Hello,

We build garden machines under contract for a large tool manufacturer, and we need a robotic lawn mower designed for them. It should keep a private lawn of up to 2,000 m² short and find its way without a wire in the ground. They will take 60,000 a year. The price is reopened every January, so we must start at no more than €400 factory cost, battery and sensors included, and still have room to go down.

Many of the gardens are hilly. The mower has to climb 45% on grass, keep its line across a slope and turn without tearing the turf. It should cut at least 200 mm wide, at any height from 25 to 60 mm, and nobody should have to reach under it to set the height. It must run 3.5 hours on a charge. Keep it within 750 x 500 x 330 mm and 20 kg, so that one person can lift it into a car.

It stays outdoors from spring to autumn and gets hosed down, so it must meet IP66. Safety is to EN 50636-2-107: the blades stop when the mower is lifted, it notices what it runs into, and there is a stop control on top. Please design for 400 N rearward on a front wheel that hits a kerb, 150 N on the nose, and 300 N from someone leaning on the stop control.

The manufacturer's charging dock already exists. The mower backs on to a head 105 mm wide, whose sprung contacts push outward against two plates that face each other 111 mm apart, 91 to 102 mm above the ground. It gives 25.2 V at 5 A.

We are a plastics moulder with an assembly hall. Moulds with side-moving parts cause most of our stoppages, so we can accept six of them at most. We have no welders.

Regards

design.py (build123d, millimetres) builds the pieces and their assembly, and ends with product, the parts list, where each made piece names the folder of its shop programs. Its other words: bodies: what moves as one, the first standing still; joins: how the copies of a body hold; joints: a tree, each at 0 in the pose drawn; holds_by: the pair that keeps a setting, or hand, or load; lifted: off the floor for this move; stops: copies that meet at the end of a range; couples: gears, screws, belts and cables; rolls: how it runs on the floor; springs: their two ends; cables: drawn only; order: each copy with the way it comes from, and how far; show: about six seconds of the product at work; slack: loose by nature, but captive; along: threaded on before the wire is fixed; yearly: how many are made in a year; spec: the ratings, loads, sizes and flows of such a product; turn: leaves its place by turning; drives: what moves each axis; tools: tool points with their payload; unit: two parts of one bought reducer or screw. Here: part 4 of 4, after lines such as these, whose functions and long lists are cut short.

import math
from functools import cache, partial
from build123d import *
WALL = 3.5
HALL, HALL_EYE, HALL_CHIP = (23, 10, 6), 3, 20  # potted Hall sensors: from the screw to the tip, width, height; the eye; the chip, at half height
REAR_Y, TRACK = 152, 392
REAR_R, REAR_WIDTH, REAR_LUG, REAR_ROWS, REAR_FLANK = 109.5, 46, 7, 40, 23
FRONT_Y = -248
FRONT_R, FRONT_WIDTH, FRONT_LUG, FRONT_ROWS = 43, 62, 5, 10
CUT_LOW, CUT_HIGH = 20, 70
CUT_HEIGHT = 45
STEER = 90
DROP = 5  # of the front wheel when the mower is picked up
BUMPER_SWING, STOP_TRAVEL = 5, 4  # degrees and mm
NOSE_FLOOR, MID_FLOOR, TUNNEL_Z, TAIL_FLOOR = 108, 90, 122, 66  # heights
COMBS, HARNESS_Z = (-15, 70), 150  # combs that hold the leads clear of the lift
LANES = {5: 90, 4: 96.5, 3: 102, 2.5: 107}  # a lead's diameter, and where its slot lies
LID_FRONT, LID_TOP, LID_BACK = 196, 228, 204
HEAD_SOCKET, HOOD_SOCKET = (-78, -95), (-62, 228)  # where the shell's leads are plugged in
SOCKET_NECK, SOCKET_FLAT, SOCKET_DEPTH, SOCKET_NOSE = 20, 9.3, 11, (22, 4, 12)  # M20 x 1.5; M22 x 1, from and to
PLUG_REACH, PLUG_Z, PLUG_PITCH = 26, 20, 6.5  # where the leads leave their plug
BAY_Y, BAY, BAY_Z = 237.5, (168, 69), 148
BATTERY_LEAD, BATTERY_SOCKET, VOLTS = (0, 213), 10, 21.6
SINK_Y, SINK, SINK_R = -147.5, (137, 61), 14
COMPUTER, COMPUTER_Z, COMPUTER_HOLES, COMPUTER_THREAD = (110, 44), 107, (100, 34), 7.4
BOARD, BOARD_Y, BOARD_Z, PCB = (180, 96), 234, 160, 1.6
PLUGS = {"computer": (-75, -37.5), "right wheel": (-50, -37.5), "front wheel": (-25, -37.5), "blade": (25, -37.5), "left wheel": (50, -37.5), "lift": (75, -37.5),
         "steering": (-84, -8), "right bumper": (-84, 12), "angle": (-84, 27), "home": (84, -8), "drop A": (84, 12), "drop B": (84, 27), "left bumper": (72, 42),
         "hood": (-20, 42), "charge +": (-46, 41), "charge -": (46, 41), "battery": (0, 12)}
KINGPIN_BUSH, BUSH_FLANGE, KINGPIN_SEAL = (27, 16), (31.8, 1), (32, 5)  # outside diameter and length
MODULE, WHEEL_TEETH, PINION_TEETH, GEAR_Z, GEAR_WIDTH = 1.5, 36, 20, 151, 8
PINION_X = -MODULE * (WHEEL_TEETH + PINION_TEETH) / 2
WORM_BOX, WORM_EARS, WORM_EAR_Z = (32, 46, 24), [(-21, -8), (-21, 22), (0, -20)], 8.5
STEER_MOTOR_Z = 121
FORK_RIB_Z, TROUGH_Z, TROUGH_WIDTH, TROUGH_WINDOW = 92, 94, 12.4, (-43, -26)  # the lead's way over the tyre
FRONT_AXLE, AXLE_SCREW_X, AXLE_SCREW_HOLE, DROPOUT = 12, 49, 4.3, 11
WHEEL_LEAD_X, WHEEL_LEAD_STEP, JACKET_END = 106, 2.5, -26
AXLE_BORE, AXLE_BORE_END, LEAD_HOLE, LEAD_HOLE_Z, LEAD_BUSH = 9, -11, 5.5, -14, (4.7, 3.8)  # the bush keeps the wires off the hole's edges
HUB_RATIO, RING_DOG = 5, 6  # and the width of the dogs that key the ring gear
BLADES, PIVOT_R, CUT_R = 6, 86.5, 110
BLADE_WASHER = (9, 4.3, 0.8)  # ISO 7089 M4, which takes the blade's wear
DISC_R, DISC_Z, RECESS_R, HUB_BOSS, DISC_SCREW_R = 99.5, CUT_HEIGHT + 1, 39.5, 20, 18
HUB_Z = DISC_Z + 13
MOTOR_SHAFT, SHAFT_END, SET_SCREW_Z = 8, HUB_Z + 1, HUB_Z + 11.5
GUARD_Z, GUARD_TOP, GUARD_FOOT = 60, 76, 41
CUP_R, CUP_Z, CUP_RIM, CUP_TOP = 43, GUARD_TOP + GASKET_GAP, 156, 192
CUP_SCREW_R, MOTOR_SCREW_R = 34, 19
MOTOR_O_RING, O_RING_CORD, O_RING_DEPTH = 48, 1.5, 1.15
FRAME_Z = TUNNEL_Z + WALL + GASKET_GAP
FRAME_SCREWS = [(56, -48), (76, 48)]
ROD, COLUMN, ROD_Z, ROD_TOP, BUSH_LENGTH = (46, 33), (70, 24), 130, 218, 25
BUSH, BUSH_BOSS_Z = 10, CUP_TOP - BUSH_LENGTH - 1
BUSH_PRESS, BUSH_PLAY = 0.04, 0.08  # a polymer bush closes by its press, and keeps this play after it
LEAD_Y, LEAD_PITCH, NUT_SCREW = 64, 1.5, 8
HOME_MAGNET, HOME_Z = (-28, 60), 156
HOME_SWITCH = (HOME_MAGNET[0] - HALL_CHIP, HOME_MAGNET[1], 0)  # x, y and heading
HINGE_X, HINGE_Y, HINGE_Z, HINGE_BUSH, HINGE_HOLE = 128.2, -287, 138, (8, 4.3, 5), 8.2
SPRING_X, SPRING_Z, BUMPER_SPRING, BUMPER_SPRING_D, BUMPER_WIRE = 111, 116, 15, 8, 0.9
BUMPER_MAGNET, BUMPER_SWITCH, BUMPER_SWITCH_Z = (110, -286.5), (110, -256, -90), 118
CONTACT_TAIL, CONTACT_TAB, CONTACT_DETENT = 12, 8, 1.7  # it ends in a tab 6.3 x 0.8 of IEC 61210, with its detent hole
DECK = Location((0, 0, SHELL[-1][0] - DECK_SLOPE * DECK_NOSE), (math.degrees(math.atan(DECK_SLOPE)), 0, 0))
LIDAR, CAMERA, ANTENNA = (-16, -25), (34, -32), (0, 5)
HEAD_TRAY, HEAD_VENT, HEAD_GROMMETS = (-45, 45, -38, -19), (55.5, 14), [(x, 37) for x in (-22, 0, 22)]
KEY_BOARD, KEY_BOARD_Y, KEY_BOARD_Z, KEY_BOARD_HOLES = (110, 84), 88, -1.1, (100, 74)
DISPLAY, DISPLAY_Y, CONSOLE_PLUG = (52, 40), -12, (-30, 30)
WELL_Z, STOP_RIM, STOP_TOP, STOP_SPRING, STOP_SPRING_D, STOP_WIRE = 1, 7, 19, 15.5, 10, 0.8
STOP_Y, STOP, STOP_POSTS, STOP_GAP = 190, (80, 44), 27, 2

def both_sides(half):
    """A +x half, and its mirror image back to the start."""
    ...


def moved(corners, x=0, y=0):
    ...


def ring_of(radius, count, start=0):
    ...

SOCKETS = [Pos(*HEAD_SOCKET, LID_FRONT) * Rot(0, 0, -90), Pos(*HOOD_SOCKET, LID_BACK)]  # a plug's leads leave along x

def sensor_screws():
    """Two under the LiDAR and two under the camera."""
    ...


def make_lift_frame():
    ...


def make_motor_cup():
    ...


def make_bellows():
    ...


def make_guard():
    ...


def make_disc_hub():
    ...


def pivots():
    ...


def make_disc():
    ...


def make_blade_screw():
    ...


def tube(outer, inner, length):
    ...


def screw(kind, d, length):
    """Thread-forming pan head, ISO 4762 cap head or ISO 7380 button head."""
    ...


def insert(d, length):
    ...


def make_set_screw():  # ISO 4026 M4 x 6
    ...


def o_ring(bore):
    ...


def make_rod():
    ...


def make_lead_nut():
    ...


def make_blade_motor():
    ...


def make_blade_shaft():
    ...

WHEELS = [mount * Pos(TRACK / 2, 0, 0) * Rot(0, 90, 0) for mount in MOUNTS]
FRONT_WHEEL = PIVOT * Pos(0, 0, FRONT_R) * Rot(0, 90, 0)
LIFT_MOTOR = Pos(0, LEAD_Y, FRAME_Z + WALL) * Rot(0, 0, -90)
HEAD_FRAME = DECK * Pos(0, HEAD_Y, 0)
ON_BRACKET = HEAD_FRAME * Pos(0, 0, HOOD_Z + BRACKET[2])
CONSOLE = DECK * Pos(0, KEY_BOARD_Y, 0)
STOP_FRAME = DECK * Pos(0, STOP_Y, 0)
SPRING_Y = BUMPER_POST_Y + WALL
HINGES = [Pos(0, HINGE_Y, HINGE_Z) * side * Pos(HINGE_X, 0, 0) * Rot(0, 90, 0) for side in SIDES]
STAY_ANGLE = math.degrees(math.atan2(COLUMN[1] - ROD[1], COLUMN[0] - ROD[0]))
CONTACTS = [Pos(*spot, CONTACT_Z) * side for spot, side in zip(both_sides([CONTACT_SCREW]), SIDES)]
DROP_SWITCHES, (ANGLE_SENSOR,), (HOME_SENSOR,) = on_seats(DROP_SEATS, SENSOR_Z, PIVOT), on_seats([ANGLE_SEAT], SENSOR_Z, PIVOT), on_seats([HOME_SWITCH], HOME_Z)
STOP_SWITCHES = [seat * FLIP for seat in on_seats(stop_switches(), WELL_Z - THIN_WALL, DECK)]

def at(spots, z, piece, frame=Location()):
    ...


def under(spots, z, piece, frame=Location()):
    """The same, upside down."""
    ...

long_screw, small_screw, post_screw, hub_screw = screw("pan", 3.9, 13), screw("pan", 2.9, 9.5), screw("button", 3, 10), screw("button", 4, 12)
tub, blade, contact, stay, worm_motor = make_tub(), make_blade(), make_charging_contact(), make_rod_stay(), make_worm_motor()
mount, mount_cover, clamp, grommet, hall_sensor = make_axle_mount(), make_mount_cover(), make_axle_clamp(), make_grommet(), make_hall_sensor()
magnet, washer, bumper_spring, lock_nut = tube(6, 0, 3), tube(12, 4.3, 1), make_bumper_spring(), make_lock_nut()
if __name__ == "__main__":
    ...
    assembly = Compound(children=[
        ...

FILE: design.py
        Location() * make_lift_frame(),  # Lift frame-1
        *at(both_sides(FRAME_SCREWS), FRAME_Z + WALL, long_screw),  # Frame screw
        *at(both_sides([ROD]), ROD_Z, make_rod()),  # Guide rod
        *[Pos(side * (ROD[0] + COLUMN[0]) / 2, (ROD[1] + COLUMN[1]) / 2, ROD_TOP) * Rot(0, 0, side * STAY_ANGLE) * stay for side in (1, -1)],  # Rod stay
        *at(both_sides([ROD]), ROD_TOP + 1.5, screw("button", 4, 8)),  # Rod screw
        *at(both_sides([COLUMN]), ROD_TOP + 1.5, long_screw),  # Column screw
        LIFT_MOTOR * worm_motor,  # Lift motor-1
        LIFT_MOTOR * Pos(0, 0, 4.1) * tube(8, 0, 84),  # Lead screw-1
        Pos(0, LEAD_Y, CUP_TOP - WALL) * make_lead_nut(),  # Lead nut-1
        *at(WORM_EARS, WORM_EAR_Z + 3, small_screw, LIFT_MOTOR),  # Gearmotor screw
        *at(both_sides([(NUT_SCREW, LEAD_Y)]), CUP_TOP, screw("cap", 3, 8)),  # Nut screw
        HOME_SENSOR * hall_sensor,  # Home switch-1
        *at([HOME_SWITCH], HOME_Z + HALL_EYE, small_screw),  # Switch screw
        Location() * make_motor_cup(),  # Motor cup-1
        *at(both_sides([ROD]), CUP_TOP - BUSH_LENGTH, tube(BUSH + BUSH_PRESS, 8 + BUSH_PRESS + BUSH_PLAY, BUSH_LENGTH)),  # Guide bush
        *at([HOME_MAGNET], CUP_TOP - WALL, magnet),  # Home magnet
        Pos(0, 0, CUP_Z + WALL - O_RING_DEPTH / 2) * o_ring(MOTOR_O_RING),  # Motor O-ring-1
        Pos(0, 0, CUP_Z + WALL) * make_blade_motor(),  # Blade motor-1
        Pos(0, 0, CUP_Z + WALL) * make_blade_shaft(),  # Blade shaft-1
        *under(ring_of(MOTOR_SCREW_R, 4, 45), CUP_Z, screw("button", 4, 10)),  # Motor screw
        Location() * make_bellows(),  # Bellows-1
        Location() * make_guard(),  # Guard-1
        *under(ring_of(CUP_SCREW_R, 4), GUARD_TOP - WALL, long_screw),  # Guard screw
        Location() * make_disc_hub(),  # Disc hub-1
        Pos(-9.5, 0, SET_SCREW_Z) * Rot(0, -90, 0) * make_set_screw(),  # Set screw-1
        Location() * make_disc(),  # Disc-1
        *under(ring_of(DISC_SCREW_R, 3, -90), HUB_Z - WALL, screw("button", 4, 10)),  # Disc screw
        *under(pivots(), DISC_Z + BLADE_WASHER[2], insert(4, 6)),  # Blade insert
        *at(pivots(), DISC_Z, tube(*BLADE_WASHER)),  # Blade washer
        *[Pos(*spot, CUT_HEIGHT) * Rot(0, 0, 360 * k / BLADES - 90) * blade for k, spot in enumerate(pivots())],  # Blade
        *under(pivots(), DISC_Z, make_blade_screw()),  # Blade screw
    ])


# The product

def copies(name, first, last=None):
    return [f"{name}-{k}" for k in range(first, (last or first) + 1)]


def one(*names, k=1):
    return [f"{name}-{k}" for name in names]


def made(name, material, finish, **words):
    return {name: {"folder": name.lower().replace(" ", "_"), "material": material, "finish": finish, **words}}


def bought(what, *names, **words):
    return {name: {"bought": what, **words} for name in names}


def tapped(spots, d, pitch, z0, z1, male=False):
    return [{"male": male, "d": d, "pitch": pitch, "from": [x, y, z0], "to": [x, y, z1]} for x, y in spots]


def put(names, way, travel=30):
    return {"put": names, "from": way, "travel": travel}


def group(name, *steps):
    return {"group": name, "steps": list(steps)}


def place(frame, x=0, y=0, z=0):
    return tuple((frame * Pos(x, y, z)).position)


def lead(d, *corners, finish="black rubber"):
    """A cable along corners (x, y, z) or (x, y, z, body), each rounded to 3.3 diameters."""
    points, bodies = [Vector(c[:3]) for c in corners], [c[3] if len(c) > 3 else "chassis" for c in corners]
    ways = [(b - a).normalized() for a, b in zip(points, points[1:])]
    through = [(bodies[0], points[0], ways[0])]
    for body, point, before, after in zip(bodies[1:], points[1:], ways, ways[1:]):
        reach = max(3.3 * d * math.tan(math.radians(before.get_angle(after)) / 2), 2)
        through += [(body, point - before * reach, before), (body, point + after * reach, after)]
    through.append((bodies[-1], points[-1], ways[-1]))
    return {"d": d, "finish": finish, "through": [[body, [round(v, 2) for v in point], [round(v, 3) for v in way]] for body, point, way in through]}


def into(name, z):
    """From height z down into an upright socket of the main board."""
    x, y = PLUGS[name]
    return (x, y + BOARD_Y, z), (x, y + BOARD_Y, BOARD_Z + PCB)


def along(name, y, z):
    """Into one of the sockets that face forward from the main board's edge."""
    return (PLUGS[name][0], y, z), (PLUGS[name][0], PLUGS[name][1] + BOARD_Y, BOARD_Z + PCB + 2.6)


def combed(side, d, above=0):
    """Through both combs on that side, in the slot of that width."""
    return [(side * LANES[d], y, HARNESS_Z + above) for y in (COMBS[0] - 12, COMBS[1] + 12)]


def rising(seat, z):
    """Out of a Hall sensor, up to height z."""
    x, y, _ = place(seat, 12)
    return place(seat, 12, 0, HALL[2]), (x, y, z)


def plugged(seat, k, reach):
    """From so far ahead of a plug on the lid into its outlet k."""
    return [place(seat, x, k * PLUG_PITCH, PLUG_Z) for x in (reach, PLUG_REACH)]


UP, DOWN, FORE, AFT = [0, 0, 1], [0, 0, -1], [0, -1, 0], [0, 1, 0]
HOOD_UP = list(DECK.z_axis.direction)
HOOD_DOWN = [-v for v in HOOD_UP]
BLACK, GREY, ORANGE = "#2b2b2d plastic", "#38383a plastic", "#ff7a1e plastic"
WHEEL_NAMES = {1: "left", 2: "right"}
WHEEL_MOTOR = "frameless brushless outrunner motor 108 x 16, 21.6 V 45 W, with Hall sensors"
REDUCER = "planetary reducer gear set 5:1, 118 x 13"
FRONT_MOTOR = "geared brushless hub motor 72 x 63, 21.6 V 25 W, 15:1, with Hall sensors, IP67"
STEERING_MOTOR = "worm gear motor 21.6 V 8 W, 36 rpm, 1.8 N m"
LIFT_UNIT = "lead screw drive: worm gear motor 21.6 V 1.3 W, 120 rpm, 0.1 N m, with encoder, Tr8x1.5 screw and flanged nut"
BLADE_MOTOR = "brushless motor 57 x 58, 21.6 V 100 W, 2500 rpm, 0.065 N m/A, with Hall sensors, thermistor and shaft seal"
CONNECTOR = "circular connector M22, 16 poles, keyed, IP67"
STAINLESS = {"finish": "dark grey stainless steel"}


def wheel_steps(k):
    out = [3 - 2 * k, 0, 0]
    back, name, own = [-out[0], 0, 0], WHEEL_NAMES[k], lambda *names: one(*names, k=k)
    two, six = lambda piece: copies(piece, 2 * k - 1, 2 * k), lambda piece: copies(piece, 6 * k - 5, 6 * k)
    return [group(f"{name} hub cover", {"put": own("Hub cover")}, put(own("Hub bearing inner", "Hub bearing outer"), out), put(own("Hub seal"), back), put(own("Hub O-ring"), out)),
            group(f"{name} wheel", {"put": own("Rim")}, {"put": own("Rear tyre"), "in_place": "poured"}),  # injected over the rim
            group(f"{name} hub shell", {"put": own("Hub shell")}, put(own("End bearing inner", "End bearing outer"), back, 50)),
            group(f"{name} mount", {"put": own("Axle mount")}, put(two("Clamp insert"), UP, 40), put(own("Mount cover"), out), put(two("Box screw"), out)),
            # Bearing and rotor are pressed while the sun lies on the anvil; a sleeve through its bore then presses the inner ring onto the axle
            group(f"{name} rotor", {"put": own("Sun gear")}, put(own("Rotor bearing inner", "Rotor bearing outer"), back), put(own("Wheel rotor"), back)),
            group(f"{name} drive", {"put": own("Rear axle")}, put(own("Lead bush"), UP, 15),
                  put(own("Wheel stator"), out, 50), put(own("Axle plug"), back), put([f"@{name} rotor"], out, 50),
                  put(own("Planet carrier", "Ring gear"), out), put(own("Wave washer"), out), put([f"@{name} hub shell"], out, 50),
                  put([f"@{name} hub cover"], back, 80), put(six("Hub screw"), back), put([f"@{name} wheel"], out, 60), put(six("Wheel screw"), out), put(own("Wheel cap"), out),
                  put([f"@{name} mount"], back, 70), {"put": own("Axle clip"), "path": [[6 * back[0], 0, 0], [0, 0, 50]]}, put(own("Axle clamp"), UP), put(two("Clamp screw"), UP, 40))]


product = {
    "name": "Robotic lawn mower",
    "yearly": 60000,
    "pieces": {
        **made("Tub", "PC-ABS", GREY), **made("Lid", "PC-ABS", BLACK), **made("Main seal", "foam", "black foam"),
        **made("Battery cover", "PC-ABS", GREY), **made("Battery pad", "foam", "black foam"), **made("Cover gasket", "foam", "black foam"),
        **made("Heat sink", "aluminium A380", "#38383a paint"), **made("Sink gasket", "foam", "black foam"), **made("Main board", "FR4", "green"),
        **made("Shell", "ASA", "#8d97a5 paint", inside=BLACK), **made("Left skirt", "PP", GREY), **made("Right skirt", "PP", GREY), **made("Bumper", "PC", GREY),
        **made("Rear trim", "ASA", "#a3afc2 plastic"), **made("Dock panel", "ASA", "#1c1c1e plastic"), **made("Charging contact", "brass C260", "nickel"),
        **made("Bumper spring", "stainless steel 304", "stainless steel"), **made("Stop spring", "stainless steel 304", "stainless steel"),
        **made("Hood", "ASA", "#1c1c1e plastic"), **made("Visor", "PC", "clear"), **made("Visor gasket", "foam", "black foam"), **made("Head cap", "ASA", "#a3afc2 plastic"),
        **made("Sensor bracket", "aluminium 5052-H32", "aluminium"), **made("Display lens", "PC", "clear"), **made("Keypad", "silicone", "grey rubber"),
        **made("Key board", "FR4", "green"), **made("Console cover", "ASA", BLACK), **made("Console gasket", "foam", "black foam"),
        **made("Stop button", "ASA", "#d42a1e plastic"), **made("Stop yoke", "ASA", BLACK), **made("Axle clamp", "structural steel S355", "zinc steel"),
        **made("Axle mount", "PA6-GF30", BLACK), **made("Mount cover", "PA6-GF30", BLACK), **made("Rear axle", "stainless steel 303", "stainless steel"),
        **made("Hub shell", "aluminium A380", "#2b2b2d paint"), **made("Hub cover", "aluminium A380", "#2b2b2d paint"), **made("Rim", "PA6-GF30", BLACK),
        **made("Rear tyre", "TPU", ORANGE), **made("Wheel cap", "ASA", BLACK),
        **made("Steering plate", "aluminium A380", "#38383a paint"), **made("Plate gasket", "foam", "black foam"), **made("Kingpin", "stainless steel 304", "stainless steel"),
        **made("Steering gear", "PA6-GF30", "#d8d0b8 plastic"), **made("Steering pinion", "alloy steel 42CrMo4", "blackened steel"), **made("Fork", "aluminium A380", "#202022 paint"),
        **made("Front tyre", "TPU", ORANGE),
        **made("Lift frame", "PA6-GF30", BLACK), **made("Rod stay", "galvanised steel DX51D", "zinc steel"), **made("Motor cup", "PA6-GF30", BLACK),
        **made("Bellows", "rubber EPDM", "black rubber"), **made("Guard", "PP-GF30", GREY), **made("Disc hub", "aluminium 6061-T6", "#38383a anodised aluminium"),
        **made("Disc", "PA6-GF30", GREY), **made("Blade", "stainless steel 420", "stainless steel"), **made("Blade screw", "stainless steel 304", "stainless steel"),

        **bought("TAPPING 3.9x13", "Lid screw", "Tower screw", "Cover screw", "Sink screw", "Mount screw", "Plate screw", "Frame screw", "Column screw", "Guard screw", "Stop screw", **STAINLESS),
        **bought("TAPPING 3.9x16", "Hinge screw", **STAINLESS),
        **bought("TAPPING 2.9x9.5", "Board screw", "Trim screw", "Dock screw", "Contact screw", "Switch screw", "Hood screw", "Head screw",
                 "Bracket screw", "Console screw", "Box screw", "Gearmotor screw", **STAINLESS),
        **bought("ISO7380 M4x12", "Hub screw", "Wheel screw", **STAINLESS), **bought("ISO7380 M3x10", "Post screw"), **bought("ISO7380 M3x8", "Computer screw"),
        **bought("ISO10642 M4x12", "Kingpin screw", **STAINLESS), **bought("ISO4762 M4x12", "Clamp screw", **STAINLESS), **bought("INSERT M4x8", "Clamp insert"),
        **bought("ISO4762 M5x40", "Skirt screw", "Shell screw", **STAINLESS), **bought("ISO4762 M3x6", "Sensor screw"), **bought("ISO4762 M3x8", "Nut screw"),
        **bought("ISO4762 M4x30", "Axle screw", **STAINLESS), **bought("ISO10511 M4", "Axle nut", **STAINLESS), **bought("ISO7380 M4x8", "Rod screw"),
        **bought("ISO7380 M4x10", "Motor screw", "Disc screw", **STAINLESS), **bought("ISO4026 M4x6", "Set screw", **STAINLESS),
        **bought("INSERT M5x8", "Shell insert"), **bought("INSERT M4x6", "Blade insert"), **bought("ISO7089 M4", "Blade washer", **STAINLESS),
        **bought("ISO7089 M5", "Shell washer", **STAINLESS),
        **bought("large washer ISO 7093 M4", "Hinge washer", material="stainless steel 304", finish="stainless steel"),
        **bought("spacer sleeve 8 x 4.3 x 5", "Hinge bush", material="stainless steel 304", finish="stainless steel"),
        **bought("MAGNET 10x5", "Bumper magnet"), **bought("MAGNET 6x3", "Stop magnet", "Home magnet"),
        **bought("BEARING 6803", "Hub bearing inner", "Hub bearing outer"), **bought("BEARING 6802", "Rotor bearing inner", "Rotor bearing outer"),
        **bought("BEARING 6800", "End bearing inner", "End bearing outer"),
        **bought("wave spring washer 10.2 x 13, 0.8 high", "Wave washer", material="spring steel", finish="blackened steel", flexible=True),
        **bought("flanged polymer plain bush 25 x 27 x 16", "Kingpin bush", material="acetal (POM)", finish="#d8c878 plastic"),
        **bought("ORING 115x1.5", "Hub O-ring"), **bought("ORING 48x1.5", "Motor O-ring"),
        **bought("shaft lip seal 17x23x3", "Hub seal", material="rubber NBR", finish="black rubber"),
        **bought("shaft lip seal 25x32x5", "Kingpin seal", material="rubber NBR", finish="black rubber"),
        **bought("circlip DIN 471 17x1", "Axle clip", material="spring steel", finish="blackened steel", flexible=True),
        **bought("circlip DIN 471 22x1.2", "Kingpin clip", material="spring steel", finish="blackened steel", flexible=True),
        **bought("circlip DIN 471 6x0.7", "Pinion clip", material="spring steel", finish="blackened steel", flexible=True),
        **bought("sealing washer 4 x 9 x 1.5", "Tower seal", "Mount seal", material="rubber EPDM", finish="black rubber"),
        **bought("split cable seal 5 x 9 x 6", "Axle plug", material="silicone", finish="grey rubber"),
        **bought("insulating cable bush 4.7 x 5.5 x 3.8", "Lead bush", material="PA6", finish="white plastic"),
        **bought("split cable seal 4 x 17 x 8", "Kingpin plug", material="silicone", finish="grey rubber"),
        **bought(f"{CONNECTOR}: panel socket M20 with leads", "Lid socket", finish="black plastic", grams=22,
                 threads=[*tapped([(0, 0)], SOCKET_NECK, 1.5, 0, -SOCKET_DEPTH, True), *tapped([(0, 0)], SOCKET_NOSE[0], 1, *SOCKET_NOSE[1:], True)]),

        **bought(f"{CONNECTOR}: angled plug with coupling nut", "Lid plug", finish="black plastic", grams=26, threads=tapped([(0, 0)], SOCKET_NOSE[0], 1, SOCKET_NOSE[1] + 0.5, SOCKET_NOSE[2])),
        **bought("gland lock nut M20 x 1.5", "Socket nut", material="PA6", finish="black plastic", threads=tapped([(0, 0)], SOCKET_NECK, 1.5, 0, 4)),
        **bought("sealing washer 20 x 27 x 1.5", "Socket seal", material="rubber EPDM", finish="black rubber"),
        **bought("insulated flag receptacle 6.3 x 0.8, tinned, 15 A", "Receptacle", finish="blue plastic", grams=2),
        **bought("split push-in sealing grommet 5 x 16 x 3.5", "Grommet", material="rubber EPDM", finish="black rubber"),
        **bought("press-in membrane vent 10, IP67", "Vent", material="TPE", finish="black plastic"),
        **bought("ground shaft 8 h6 x 88, one end tapped M4", "Guide rod", material="hardened shaft steel", finish="chrome", threads=tapped([(0, 0)], 4, 0.7, ROD_TOP - ROD_Z, ROD_TOP - ROD_Z - 10)),
        **bought("polymer plain bush 8 x 10 x 25", "Guide bush", material="acetal (POM)", finish="#d8c878 plastic"),
        **bought("self-adhesive thermal pad 42 x 30 x 1", "Thermal pad", material="silicone", finish="blue rubber"),
        **bought(WHEEL_MOTOR, "Wheel stator", finish="copper", grams=470), **bought(WHEEL_MOTOR, "Wheel rotor", finish="steel", grams=340),
        **bought(REDUCER, "Sun gear", finish="steel", grams=22), **bought(REDUCER, "Planet carrier", finish="steel", grams=115), **bought(REDUCER, "Ring gear", finish="steel", grams=215),
        **bought(FRONT_MOTOR, "Front motor axle", finish="dark grey steel", grams=520), **bought(FRONT_MOTOR, "Front motor shell", finish="#202022 paint", grams=430),
        **bought(STEERING_MOTOR, "Steering motor", finish="zinc steel", grams=175), **bought(STEERING_MOTOR, "Steering shaft", finish="steel", grams=12),
        **bought(LIFT_UNIT, "Lift motor", finish="zinc steel", grams=180), **bought(LIFT_UNIT, "Lead screw", finish="steel", grams=30),
        **bought(LIFT_UNIT, "Lead nut", finish="brass", grams=12, threads=tapped(both_sides([(NUT_SCREW, 0)]), 3, 0.5, 0, -3.5)),
        **bought(BLADE_MOTOR, "Blade motor", finish="aluminium", grams=620, threads=tapped(ring_of(MOTOR_SCREW_R, 4, 45), 4, 0.7, 0, 9)),
        **bought(BLADE_MOTOR, "Blade shaft", finish="steel", grams=140),
        **bought("potted Hall switch 5 V, operates at 25 mT, releases at 20 mT", "Stop switch", "Home switch", "Drop switch", finish="black plastic", grams=3),
        **bought("potted Hall switch 5 V, programmed after assembly: operates at about 9.5 mT, releases 1 mT lower", "Bumper switch", finish="black plastic", grams=3),
        **bought("off-axis absolute magnetic angle sensor 5 V", "Angle sensor", finish="black plastic", grams=3),
        **bought("bonded neodymium ring magnet 24 x 14 x 3, diametral", "Angle magnet", finish="dark grey steel", grams=5),
        **bought("bonded neodymium ring magnet 42 x 32 x 3, axial", "Drop magnet", finish="dark grey steel", grams=10),
        **bought("lithium-ion battery pack 21.6 V 10 Ah, 6S2P, with protection board and thermistor", "Battery", finish="#2456a8 plastic", grams=1400),
        **bought("blind-mate battery socket 15 A, sealed, three poles: plus, minus and thermistor", "Battery socket", finish="black plastic", grams=8),
        **bought("vision computer module 18 to 26 V 8 W, with cellular, Wi-Fi and Bluetooth radios", "Vision computer", finish="#1f6b3a plastic", grams=110),
        **bought("solid-state LiDAR 12 V 5 W, IP67", "LiDAR", finish="black paint", grams=210, threads=tapped(moved(sensor_screws()[:2], -LIDAR[0], -LIDAR[1]), 3, 0.5, 0, 6)),
        **bought("camera module 140 degrees, 5 V, IP67", "Camera", finish="black plastic", grams=30, threads=tapped(moved(sensor_screws()[2:], -CAMERA[0], -CAMERA[1]), 3, 0.5, 0, 6)),
        **bought("active GNSS antenna 25 x 20, self-adhesive", "Antenna", finish="#d8d0b8 plastic", grams=30),
        **bought("2.4 inch LCD module", "Display", finish="black plastic", grams=22),
    },
    "bodies": {
        "chassis": ["Tub-1"],
        **{f"{name} wheel": [*one("Ring gear", "Hub shell", "Hub cover", "Hub bearing outer", "End bearing outer", "Hub seal", "Hub O-ring", "Rim", "Rear tyre", "Wheel cap", k=k),
                             *copies("Hub screw", 6 * k - 5, 6 * k), *copies("Wheel screw", 6 * k - 5, 6 * k)] for k, name in WHEEL_NAMES.items()},
        **{f"{name} rotor": one("Wheel rotor", "Sun gear", "Rotor bearing outer", k=k) for k, name in WHEEL_NAMES.items()},
        "fork": [*one("Fork", "Kingpin", "Kingpin clip", "Kingpin plug", "Steering gear", "Drop magnet", "Front motor axle"), *copies("Kingpin screw", 1, 4),
                 *copies("Axle screw", 1, 2), *copies("Axle nut", 1, 2)],
        "pinion": one("Steering shaft", "Steering pinion", "Pinion clip", "Angle magnet"),
        "front wheel": one("Front motor shell", "Front tyre"),
        "deck": [*one("Motor cup", "Lead nut", "Home magnet", "Motor O-ring", "Blade motor", "Guard"), *copies("Guide bush", 1, 2), *copies("Nut screw", 1, 2),
                 *copies("Motor screw", 1, 4), *copies("Guard screw", 1, 4)],
        "lead screw": ["Lead screw-1"],
        "disc": [*one("Blade shaft", "Disc hub", "Set screw", "Disc"), *copies("Disc screw", 1, 3), *copies("Blade insert", 1, BLADES), *copies("Blade washer", 1, BLADES),
                 *copies("Blade screw", 1, BLADES)],
        **{f"blade {k}": [f"Blade-{k}"] for k in range(1, BLADES + 1)},
        "bumper": ["Bumper-1", *copies("Bumper magnet", 1, 2)],
        "stop button": [*one("Stop button", "Stop yoke"), *copies("Stop magnet", 1, 2), *copies("Stop screw", 1, 2)],
    },
    # A planet carrier is driven by two flats, and its glue is a retaining compound that takes up their play
    "joins": [
        *([f"{a}-{k}", f"{b}-{k}", how] for k in WHEEL_NAMES for a, b, how in (
            ("Wheel stator", "Rear axle", "press"), ("Planet carrier", "Rear axle", "glue"), ("Hub bearing inner", "Rear axle", "press"), ("Rotor bearing inner", "Rear axle", "press"),
            ("Sun gear", "Wheel rotor", "press"), ("Rotor bearing outer", "Sun gear", "press"), ("Ring gear", "Hub shell", "press"),
            ("End bearing outer", "Hub shell", "press"), ("Hub bearing outer", "Hub cover", "press"), ("Hub seal", "Hub cover", "press"), ("Rear tyre", "Rim", "overmould"),
            ("Wheel cap", "Rim", "snap"), ("Axle clip", "Rear axle", "snap"), ("Axle plug", "Rear axle", "press"), ("Lead bush", "Rear axle", "press"),
            ("Receptacle", "Charging contact", "press"))),
        *([f"Clamp insert-{k}", f"Axle mount-{(k + 1) // 2}", "press"] for k in range(1, 5)),
        *([f"{a}-{k}", f"{b}-1", "press"] for a, b, count in (
            ("Kingpin bush", "Steering plate", 2), ("Kingpin seal", "Steering plate", 1),
            ("Front tyre", "Front motor shell", 1), ("Guide bush", "Motor cup", 2), ("Blade insert", "Disc", BLADES),
            ("Shell insert", "Shell", 6), ("Kingpin plug", "Kingpin", 1), ("Vent", "Tub", 1)) for k in range(1, count + 1)),
        ["Vent-2", "Lid-1", "press"], ["Vent-3", "Hood-1", "press"],
        *([f"{a}-{k}", f"{b}-1", "glue"] for a, b, count in (
            ("Angle magnet", "Steering pinion", 1), ("Drop magnet", "Steering gear", 1), ("Home magnet", "Motor cup", 1), ("Bumper magnet", "Bumper", 2), ("Stop magnet", "Stop yoke", 2),
            ("Battery socket", "Tub", 1), ("Guide rod", "Lift frame", 2), ("Display lens", "Hood", 1), ("Visor", "Hood", 1), ("Display", "Key board", 1)) for k in range(1, count + 1)),
        *([f"{a}-1", f"{b}-1", "glue"] for a, b in (  # self-adhesive
            ("Antenna", "Sensor bracket"), ("Battery pad", "Battery cover"), ("Cover gasket", "Battery cover"), ("Plate gasket", "Steering plate"), ("Thermal pad", "Heat sink"),
            ("Sink gasket", "Heat sink"), ("Visor gasket", "Head cap"), ("Console gasket", "Console cover"))),
        ["Kingpin clip-1", "Kingpin-1", "snap"], ["Pinion clip-1", "Steering shaft-1", "snap"],
    ],
    "joints": [
        *({"name": f"{name} {what}", "type": "hinge", "on": "chassis", "moves": f"{name} {what}", "at": place(WHEELS[k - 1]), "axis": [1, 0, 0]}
          for k, name in WHEEL_NAMES.items() for what in ("wheel", "rotor")),
        # The mower's weight holds the kingpin up. When the nose is lifted, the wheel's own weight drops it, and its magnet leaves both drop switches
        {"name": "steering", "type": "turn-slide", "on": "chassis", "moves": "fork", "at": [0, FRONT_Y, NOSE_FLOOR + KINGPIN_BUSH[1] / 2], "axis": UP,
         "range": {"turn": [-STEER, STEER], "slide": [-DROP, 0]}, "holds_by": "load", "lifted": True},
        {"name": "pinion", "type": "hinge", "on": "chassis", "moves": "pinion", "at": [PINION_X, FRONT_Y, GEAR_Z], "axis": UP},
        {"name": "front wheel", "type": "hinge", "on": "fork", "moves": "front wheel", "at": place(FRONT_WHEEL), "axis": [1, 0, 0]},
        {"name": "lift", "type": "slide", "on": "chassis", "moves": "deck", "at": [0, ROD[1], CUP_TOP], "axis": UP, "range": [CUT_LOW - CUT_HEIGHT, CUT_HIGH - CUT_HEIGHT]},
        {"name": "lead screw", "type": "hinge", "on": "chassis", "moves": "lead screw", "at": [0, LEAD_Y, FRAME_Z + 15], "axis": UP},
        {"name": "disc", "type": "hinge", "on": "deck", "moves": "disc", "at": [0, 0, CUP_Z], "axis": UP},
        *({"name": f"blade {k + 1}", "type": "hinge", "on": "disc", "moves": f"blade {k + 1}", "at": [x, y, CUT_HEIGHT], "axis": UP, "slack": True} for k, (x, y) in enumerate(pivots())),
        # The bumper stands before the shell, so that a wall, a post or a leg meets it first
        {"name": "bumper", "type": "hinge", "on": "chassis", "moves": "bumper", "at": place(HINGES[0], z=HINGE_BUSH[2] / 2), "axis": [1, 0, 0], "range": [0, BUMPER_SWING]},
        {"name": "stop", "type": "slide", "on": "chassis", "moves": "stop button", "at": place(STOP_FRAME), "axis": HOOD_DOWN, "range": [0, STOP_TRAVEL]},
    ],
    "stops": [{"joint": "bumper", "at": end, "between": ["Bumper-1", "Tub-1"]} for end in (0, BUMPER_SWING)]
    + [{"joint": "stop", "at": 0, "between": ["Stop yoke-1", "Hood-1"]}, {"joint": "stop", "at": STOP_TRAVEL, "between": ["Stop button-1", "Hood-1"]},
       {"joint": "steering.slide", "at": 0, "between": ["Kingpin-1", "Kingpin bush-1"]}, {"joint": "steering.slide", "at": -DROP, "between": ["Steering gear-1", "Steering plate-1"]},
       {"joint": "lift", "at": CUT_LOW - CUT_HEIGHT, "between": ["Motor cup-1", "Lift frame-1"]}, {"joint": "lift", "at": CUT_HIGH - CUT_HEIGHT, "between": ["Motor cup-1", "Rod stay-1"]}],
    "couples": [
        *({"follows": f"{name} rotor", "drive": f"{name} wheel", "ratio": -HUB_RATIO, "between": one("Sun gear", "Ring gear", k=k), "unit": True} for k, name in WHEEL_NAMES.items()),
        {"follows": "pinion", "drive": "steering.turn", "ratio": -WHEEL_TEETH / PINION_TEETH, "between": ["Steering pinion-1", "Steering gear-1"]},
        {"follows": "lead screw", "drive": "lift", "ratio": -360 / LEAD_PITCH, "between": ["Lead screw-1", "Lead nut-1"], "unit": True},
    ],
    "drives": [
        *({"joint": f"{name} wheel", "by": one("Wheel stator", "Wheel rotor", k=k), "rated": 5.5, "peak": 11, "speed": 420} for k, name in WHEEL_NAMES.items()),
        {"joint": "front wheel", "by": one("Front motor axle", "Front motor shell"), "rated": 1.2, "peak": 3, "speed": 1080},
        {"joint": "steering.turn", "by": one("Steering motor", "Steering shaft"), "rated": 3, "peak": 4, "speed": 120},
        {"joint": "lift", "by": one("Lift motor", "Lead screw"), "rated": 100, "peak": 200, "speed": 3},
        {"joint": "disc", "by": one("Blade motor", "Blade shaft"), "rated": 0.25, "peak": 0.38, "speed": 15000},
    ],
    "tools": [{"on": "Disc-1", "at": [0, 0, CUT_HEIGHT], "payload_kg": 0}],
    "rolls": {"along": FORE, "wheels": [["left wheel", "Rear tyre-1"], ["right wheel", "Rear tyre-2"], ["front wheel", "Front tyre-1"]]},
    "springs": [
        *({"copy": f"Bumper spring-{k}", "from": ["bumper", [x, SPRING_Y, SPRING_Z]], "to": ["chassis", [x, SPRING_Y + BUMPER_SPRING, SPRING_Z]]} for k, x in ((1, SPRING_X), (2, -SPRING_X))),
        {"copy": "Stop spring-1", "from": ["chassis", place(STOP_FRAME, z=WELL_Z)], "to": ["stop button", place(STOP_FRAME, z=WELL_Z + STOP_SPRING)]},
        # The bellows is a seal that folds with the lift
        {"copy": "Bellows-1", "from": ["deck", [0, 0, GUARD_TOP]], "to": ["chassis", [0, 0, FRAME_Z]]},
    ],
    # Rails, all from the main board:
    #   21.6 V, 15 A fuse, from the battery socket through the main switch, which the console's power key latches on and off: three-phase drivers
    #     with current sensing for the blade motor (3.8 A, 5.8 A peak), both rear wheels (2.5 A, 5 A peak each) and the front wheel (1.4 A, 3.5 A peak);
    #     H-bridges limited to 1.1 A for the steering and 0.24 A for the lift; the vision computer (0.7 A), which feeds LiDAR, camera and antenna
    #   25.2 V, 5 A, from the two charging contacts through two transistors back to back and a shunt, so that the controller can end the charge;
    #     a resistor across the second transistor trickles a flat pack until the controller can start
    #   5 V, 0.5 A, step-down converter: through resettable fuses to the motors' Hall sensors, the lift's encoder, angle sensor, home, bumper, drop and stop switches
    #   3.3 V, 0.2 A, regulator: controller, key board and display
    # The shortest press on STOP clears, through either switch, a latch that only the START key sets. The controller then brakes the motors; 1 s later the drives are
    # cut without it, and the blade's and the wheels' windings stay shorted. Either drop switch does the same to the blade motor.
    # The stop switches see 49 mT at rest and 13 mT when pressed, the drop switches 41 mT and 13 mT, the home switch 60 mT at the foot of the lift.
    # The bumper switches see 7 mT at rest and 12 mT at the buffers, and each is programmed to operate half way.
    "cables": [
        *(lead(d, *((x + dx, y + dy, z) for x, y, z in ((*BATTERY_LEAD, BAY_Z + WALL + 4), (*BATTERY_LEAD, top), *into("battery", top))), finish=colour)
          for d, dx, dy, top, colour in ((3.5, -2.1, 0, 190, "red rubber"), (3.5, 2.1, 0, 190, "black rubber"), (1.5, 0, 3, 184, "white rubber"))),
        *(lead(1.4, place(wheel, 0, y, JACKET_END), place(wheel, 0, y, LEAD_HOLE_Z), place(wheel, -21.5, y, LEAD_HOLE_Z)) for wheel in WHEELS for y in (-1.5, 0, 1.5)),
        *(lead(5, (side * (TRACK / 2 + JACKET_END), REAR_Y, REAR_R), (side * WHEEL_LEAD_X, REAR_Y, REAR_R), (side * WHEEL_LEAD_X, REAR_Y, 163), *along(f"{name} wheel", REAR_Y, 164))
          for side, name in ((1, "left"), (-1, "right"))),
        lead(4, (-41.5, FRONT_Y, FRONT_R + FRONT_AXLE / 2, "fork"), (-41.5, FRONT_Y, TROUGH_Z + 2.2, "fork"), (0, FRONT_Y, TROUGH_Z + 2.2, "fork"), (0, FRONT_Y, 177), (-70, -212, 174),
             (-LANES[4], -140, 158), *combed(-1, 4), (-92, 118, 174), *along("front wheel", 135, 174)),
        lead(3, (PINION_X, FRONT_Y + 65, STEER_MOTOR_Z + 12), (PINION_X, -160, STEER_MOTOR_Z + 12), (-LANES[3], -100, HARNESS_Z), *combed(-1, 3), (-94, 135, 186), *into("steering", 186)),
        lead(2.5, *rising(ANGLE_SENSOR, 178), (-86, -215, 178), (-LANES[3], -150, 158), *combed(-1, 3, 3), (-99, 125, 178), (-94, 160, 196), *into("angle", 196)),
        *(lead(2.5, *rising(seat, 178), (x, -205, 178), (LANES[lane], -120, HARNESS_Z), *combed(1, lane), (LANES[lane] - 4, 130, top - 6), (LANES[lane] - 8, 165, top), *into(name, top))
          for seat, name, lane, x, top in zip(DROP_SWITCHES, ("drop A", "drop B"), (4, 3), (62, 78), (186, 190))),
        *(lead(2.5, (side * BUMPER_SWITCH[0], BUMPER_SWITCH[1] - 12, BUMPER_SWITCH_Z + HALL_EYE), (side * BUMPER_SWITCH[0], BUMPER_SWITCH[1] - 12, 143), (side * LANES[2.5], -200, HARNESS_Z),
               *combed(side, 2.5), (side * 94, 112, 160), (side * 88, 140, top), *into(f"{name} bumper", top)) for side, name, top in ((1, "left", 195), (-1, "right", 191))),
        lead(5, (8, -8, CUP_Z + WALL + 58, "deck"), (8, -8, 178, "deck"), (50, -85, 178), (LANES[5], -70, HARNESS_Z), *combed(1, 5), (70, 116, 173), (PLUGS["blade"][0], 140, 173), along("blade", 0, 0)[1]),
        lead(3, (65, LEAD_Y, FRAME_Z + 15), (80, LEAD_Y, FRAME_Z + 15), (80, 125, 158), *along("lift", 165, 172)),
        lead(2.5, place(HOME_SENSOR, 16, HALL[1] / 2, HALL_EYE), place(HOME_SENSOR, 16, 40, HALL_EYE), (60, 125, 182), *into("home", 182)),
        lead(5, (-38, SINK_Y + 4, COMPUTER_Z + 8.6), (-38, SINK_Y + 4, 158), (-LANES[5], -85, HARNESS_Z), *combed(-1, 5), *along("computer", 140, 168)),
        # The leads from the lid's sockets have slack, so that the lid can be raised until their plugs are reached
        *(lead(3.5, place(SOCKETS[0], 0, 4 * k, -SOCKET_DEPTH), place(SOCKETS[0], 0, 4 * k, -24), (x, -178, 172), (x, -178, 146), (x, SINK_Y + 12, 146), (x, SINK_Y + 12, COMPUTER_Z + 8.6))
          for k, (x, _) in zip((-1, 0, 1), HEAD_GROMMETS)),
        *(lead(2, *((x + shift, y + shift, z) for x, y, z in (place(SOCKETS[1], z=-SOCKET_DEPTH), (*HOOD_SOCKET, 183), (HOOD_SOCKET[0], 165, 183))),
               *((x - shift, y + shift * (y < BOARD_Y), z) for x, y, z in ((PLUGS["hood"][0], 165, 183), *into("hood", 183)))) for shift in (-1.2, 1.2)),
        # The shell's leads lie in loops, so that it can be raised until the two plugs on the lid are reached
        *(lead(5, place(ON_BRACKET, *start), place(ON_BRACKET, x, y, start[2]), (*place(HEAD_FRAME, x, y, -21.5)[:2], LID_FRONT + PLUG_Z), (x, HEAD_SOCKET[1] - reach, LID_FRONT + PLUG_Z),
               *plugged(SOCKETS[0], k, reach))
          for (x, y), k, reach, start in zip(HEAD_GROMMETS, (1, 0, -1), (81, 88, 95), [(-22, LIDAR[1] + 19, 17), (0, ANTENNA[1] + 10, 17), (30, CAMERA[1] + 10, 17)])),
        lead(5, place(CONSOLE, *CONSOLE_PLUG, KEY_BOARD_Z - 4.2), place(CONSOLE, *CONSOLE_PLUG, -36), (74, 152, 213), *plugged(SOCKETS[1], 0, 136)),
        lead(2.5, place(STOP_SWITCHES[0], 16, HALL[1] / 2, HALL_EYE), (4 - STOP_POSTS, 260, 232), (85, 260, 226), *plugged(SOCKETS[1], 1, 147)),
        lead(2.5, place(STOP_SWITCHES[1], 16, HALL[1] / 2, HALL_EYE), (STOP_POSTS - 4, 158, 240), (62, 163.5, 228), *plugged(SOCKETS[1], -1, 124)),
        # The charging leads have a loop too, so that their receptacles are pushed on before the tail is raised into place
        *(lead(5, place(seat, -CONTACT_TAIL - 0.5, 0, 10), place(seat, -CONTACT_TAIL - 0.5, 0, 47), (side * 34, 307, 182), (side * 90, 302, 182), (side * 90, 295, 224), *into(name, 224), finish=colour)
          for seat, side, name, colour in zip(CONTACTS, (1, -1), ("charge -", "charge +"), ("black rubber", "red rubber"))),
    ],
    "order": [
        *wheel_steps(1), *wheel_steps(2),
        group("front wheel", {"put": one("Front motor axle", "Front motor shell")}, put(["Front tyre-1"], [1, 0, 0], 100)),
        group("fork", {"put": ["Fork-1"]}, put(["@front wheel"], DOWN, 60), put(copies("Axle screw", 1, 2), FORE, 50), put(copies("Axle nut", 1, 2), AFT),
              put(["Kingpin-1"], UP), put(copies("Kingpin screw", 1, 4), UP), put(["Kingpin plug-1"], UP)),
        group("steering", {"put": ["Steering plate-1"]}, put(["Kingpin bush-1"], DOWN), put(["Kingpin bush-2"], UP), put(["Kingpin seal-1"], UP), put(["Plate gasket-1"], UP, 70)),
        group("cup", {"put": ["Motor cup-1"]}, put(copies("Guide bush", 1, 2), UP), put(["Home magnet-1"], UP), put(["Motor O-ring-1"], UP, 120), put(one("Blade motor", "Blade shaft"), UP, 140),
              put(copies("Motor screw", 1, 4), DOWN), put(["Disc hub-1"], DOWN), put(["Set screw-1"], [-1, 0, 0], 50)),
        group("lift", {"put": ["Lift frame-1"]}, put(copies("Guide rod", 1, 2), UP, 100), put(one("Lift motor", "Lead screw", "Lead nut"), UP, 100), put(copies("Gearmotor screw", 1, 3), UP),
              put(["Home switch-1"], UP), put(["Switch screw-5"], UP), put(["@cup"], UP, 180), put(copies("Nut screw", 1, 2), UP), put(copies("Rod stay", 1, 2), UP),
              put([*copies("Rod screw", 1, 2), *copies("Column screw", 1, 2)], UP)),
        group("disc", {"put": ["Disc-1"]}, *(put(copies(name, 1, BLADES), DOWN) for name in ("Blade insert", "Blade washer", "Blade", "Blade screw"))),
        group("bumper", {"put": ["Bumper-1"]}, put(copies("Bumper magnet", 1, 2), UP), put(copies("Bumper spring", 1, 2), UP)),
        group("computer", {"put": ["Heat sink-1"]}, put(["Thermal pad-1"], UP), put(["Vision computer-1"], UP), put(copies("Computer screw", 1, 4), UP), put(["Sink gasket-1"], DOWN)),
        group("lid", {"put": ["Lid-1"]}, put(["Main seal-1"], DOWN), put(copies("Socket seal", 1, 2), UP), put(copies("Lid socket", 1, 2), UP), put(copies("Socket nut", 1, 2), DOWN),
              put(copies("Grommet", 1, 2), UP), put(["Vent-2"], UP)),
        group("battery cover", {"put": ["Battery cover-1"]}, put(["Battery pad-1"], UP), put(["Cover gasket-1"], UP)),
        group("sensors", {"put": ["Sensor bracket-1"]}, put(one("LiDAR", "Camera", "Antenna"), HOOD_UP), put(copies("Sensor screw", 1, 4), HOOD_DOWN)),
        group("key board", {"put": ["Key board-1"]}, put(["Display-1"], HOOD_UP)),
        group("console cover", {"put": ["Console cover-1"]}, put(["Console gasket-1"], HOOD_UP)),
        group("stop yoke", {"put": ["Stop yoke-1"]}, put(copies("Stop magnet", 1, 2), HOOD_DOWN)),
        group("head cap", {"put": ["Head cap-1"]}, put(["Visor gasket-1"], HOOD_DOWN, 40)),
        group("hood", {"put": ["Hood-1"]}, put(["@sensors"], HOOD_UP), put(copies("Bracket screw", 1, 4), HOOD_UP), put([*copies("Grommet", 5, 7), "Vent-3"], HOOD_DOWN),
              put(["Visor-1"], HOOD_UP, 50), put(["@head cap"], HOOD_UP),
              put(copies("Head screw", 1, 4), HOOD_DOWN, 40), put(one("Display lens", "Keypad"), HOOD_DOWN), put(["@key board"], HOOD_DOWN), put(copies("Console screw", 1, 4), HOOD_DOWN),
              put(["@console cover"], HOOD_DOWN), put(copies("Console screw", 5, 8), HOOD_DOWN), put(["Grommet-8"], HOOD_DOWN),
              put(copies("Stop switch", 1, 2), HOOD_DOWN), put(copies("Switch screw", 3, 4), HOOD_DOWN),
              put(["Stop spring-1"], HOOD_UP), put(["Stop button-1"], HOOD_UP), put(["@stop yoke"], HOOD_DOWN), put(copies("Stop screw", 1, 2), HOOD_DOWN)),
        group("shell", {"put": ["Shell-1"]}, put(copies("Shell insert", 1, 6), DOWN, 60), put(["@hood"], HOOD_UP), put(copies("Hood screw", 1, 8), HOOD_DOWN)),
        group("dock panel", {"put": ["Dock panel-1"]}, put(copies("Charging contact", 1, 2), UP), put(copies("Contact screw", 1, 2), UP)),
        group("tail", {"put": ["Rear trim-1"]}, put(["@dock panel"], FORE, 80), put(copies("Dock screw", 1, 2), UP, 50), *(put([f"Receptacle-{k}"], [2 * k - 3, 0, 0], 12) for k in (1, 2))),

        {"put": ["Tub-1"]}, put(one("Vent", "Battery socket"), DOWN, 100),
        put(["@steering"], DOWN, 80), put(copies("Plate screw", 1, 6), DOWN), put(["@fork"], DOWN, 70),
        put(one("Steering motor", "Steering shaft"), UP, 60), put(copies("Post screw", 1, 3), UP, 50), put(["Steering gear-1"], UP), put(["Steering pinion-1"], UP),
        put(one("Kingpin clip", "Pinion clip"), UP), put(one("Drop magnet", "Angle magnet"), UP), put([*copies("Drop switch", 1, 2), "Angle sensor-1"], UP), put(copies("Post screw", 4, 6), UP),
        put(copies("Mount seal", 1, 8), DOWN, 100), put(["@left drive"], DOWN, 170), put(["@right drive"], DOWN, 170), put(copies("Mount screw", 1, 8), UP, 40), put(copies("Grommet", 3, 4), UP),
        put(["Bellows-1"], UP, 100), put(["@lift"], UP, 130), put(copies("Frame screw", 1, 4), UP, 50),
        put(["Guard-1"], DOWN, 50), put(copies("Guard screw", 1, 4), DOWN), put(["@disc"], DOWN), put(copies("Disc screw", 1, 3), DOWN),
        put(["@computer"], UP, 80), put(copies("Sink screw", 1, 4), UP, 60),
        put(["Main board-1"], UP), put(copies("Board screw", 1, 5), UP), put(copies("Bumper switch", 1, 2), UP, 50), put(copies("Switch screw", 1, 2), UP, 60),
        put(["@bumper"], DOWN, 110), *(put(one(name, k=k), [3 - 2 * k, 0, 0], 50) for k in (1, 2) for name in ("Hinge bush", "Hinge washer", "Hinge screw")),
        put(copies("Tower seal", 1, 2), UP), put(["@lid"], UP, 80), put(copies("Lid screw", 1, 14), UP), put(copies("Tower screw", 1, 2), DOWN, 100),
        put(["Battery-1"], DOWN, 100), put(["@battery cover"], DOWN), put(copies("Cover screw", 1, 6), DOWN),
        put(copies("Lid plug", 1, 2), UP), put(["@shell"], UP, 130), *(put(one(name, k=k), DOWN, 100) for k in (1, 2) for name in ("Shell washer", "Shell screw")),
        put(one("Left skirt", "Right skirt"), DOWN, 110), put(copies("Skirt screw", 1, 4), DOWN, 130), put(["@tail"], DOWN, 80), put(copies("Trim screw", 1, 2), DOWN),
    ],
    "show": [
        {"move": {"lift": CUT_HIGH - CUT_HEIGHT}, "seconds": 0.8},
        {"move": {"lift": CUT_LOW + 5 - CUT_HEIGHT, "disc": 720}, "seconds": 1},
        {"move": {"roll": 500, "disc": 2880}, "seconds": 2, "steady": True},
        {"move": {"bumper": BUMPER_SWING, "disc": 3060}, "seconds": 0.2},
        {"move": {"roll": 350, "bumper": 0, "disc": 3600}, "seconds": 0.7},
        {"move": {"steering.turn": STEER, "disc": 4320}, "seconds": 0.8},
        {"move": {"steering.turn": -STEER, "disc": 5400}, "seconds": 1.2},
        {"move": {"steering.turn": 0, "lift": 0, "stop": STOP_TRAVEL, "disc": 5760}, "seconds": 0.8},
    ],
    "spec": {"size": [445, 655.5, 289.7], "grams": 17700, "volts": VOLTS, "ip": 66, "run_hours": 3.5,
             "loads": [{"on": "Front tyre-1", "newtons": 400, "way": AFT}, {"on": "Bumper-1", "newtons": 150, "way": AFT}, {"on": "Stop button-1", "newtons": 300, "way": HOOD_DOWN}]},
}
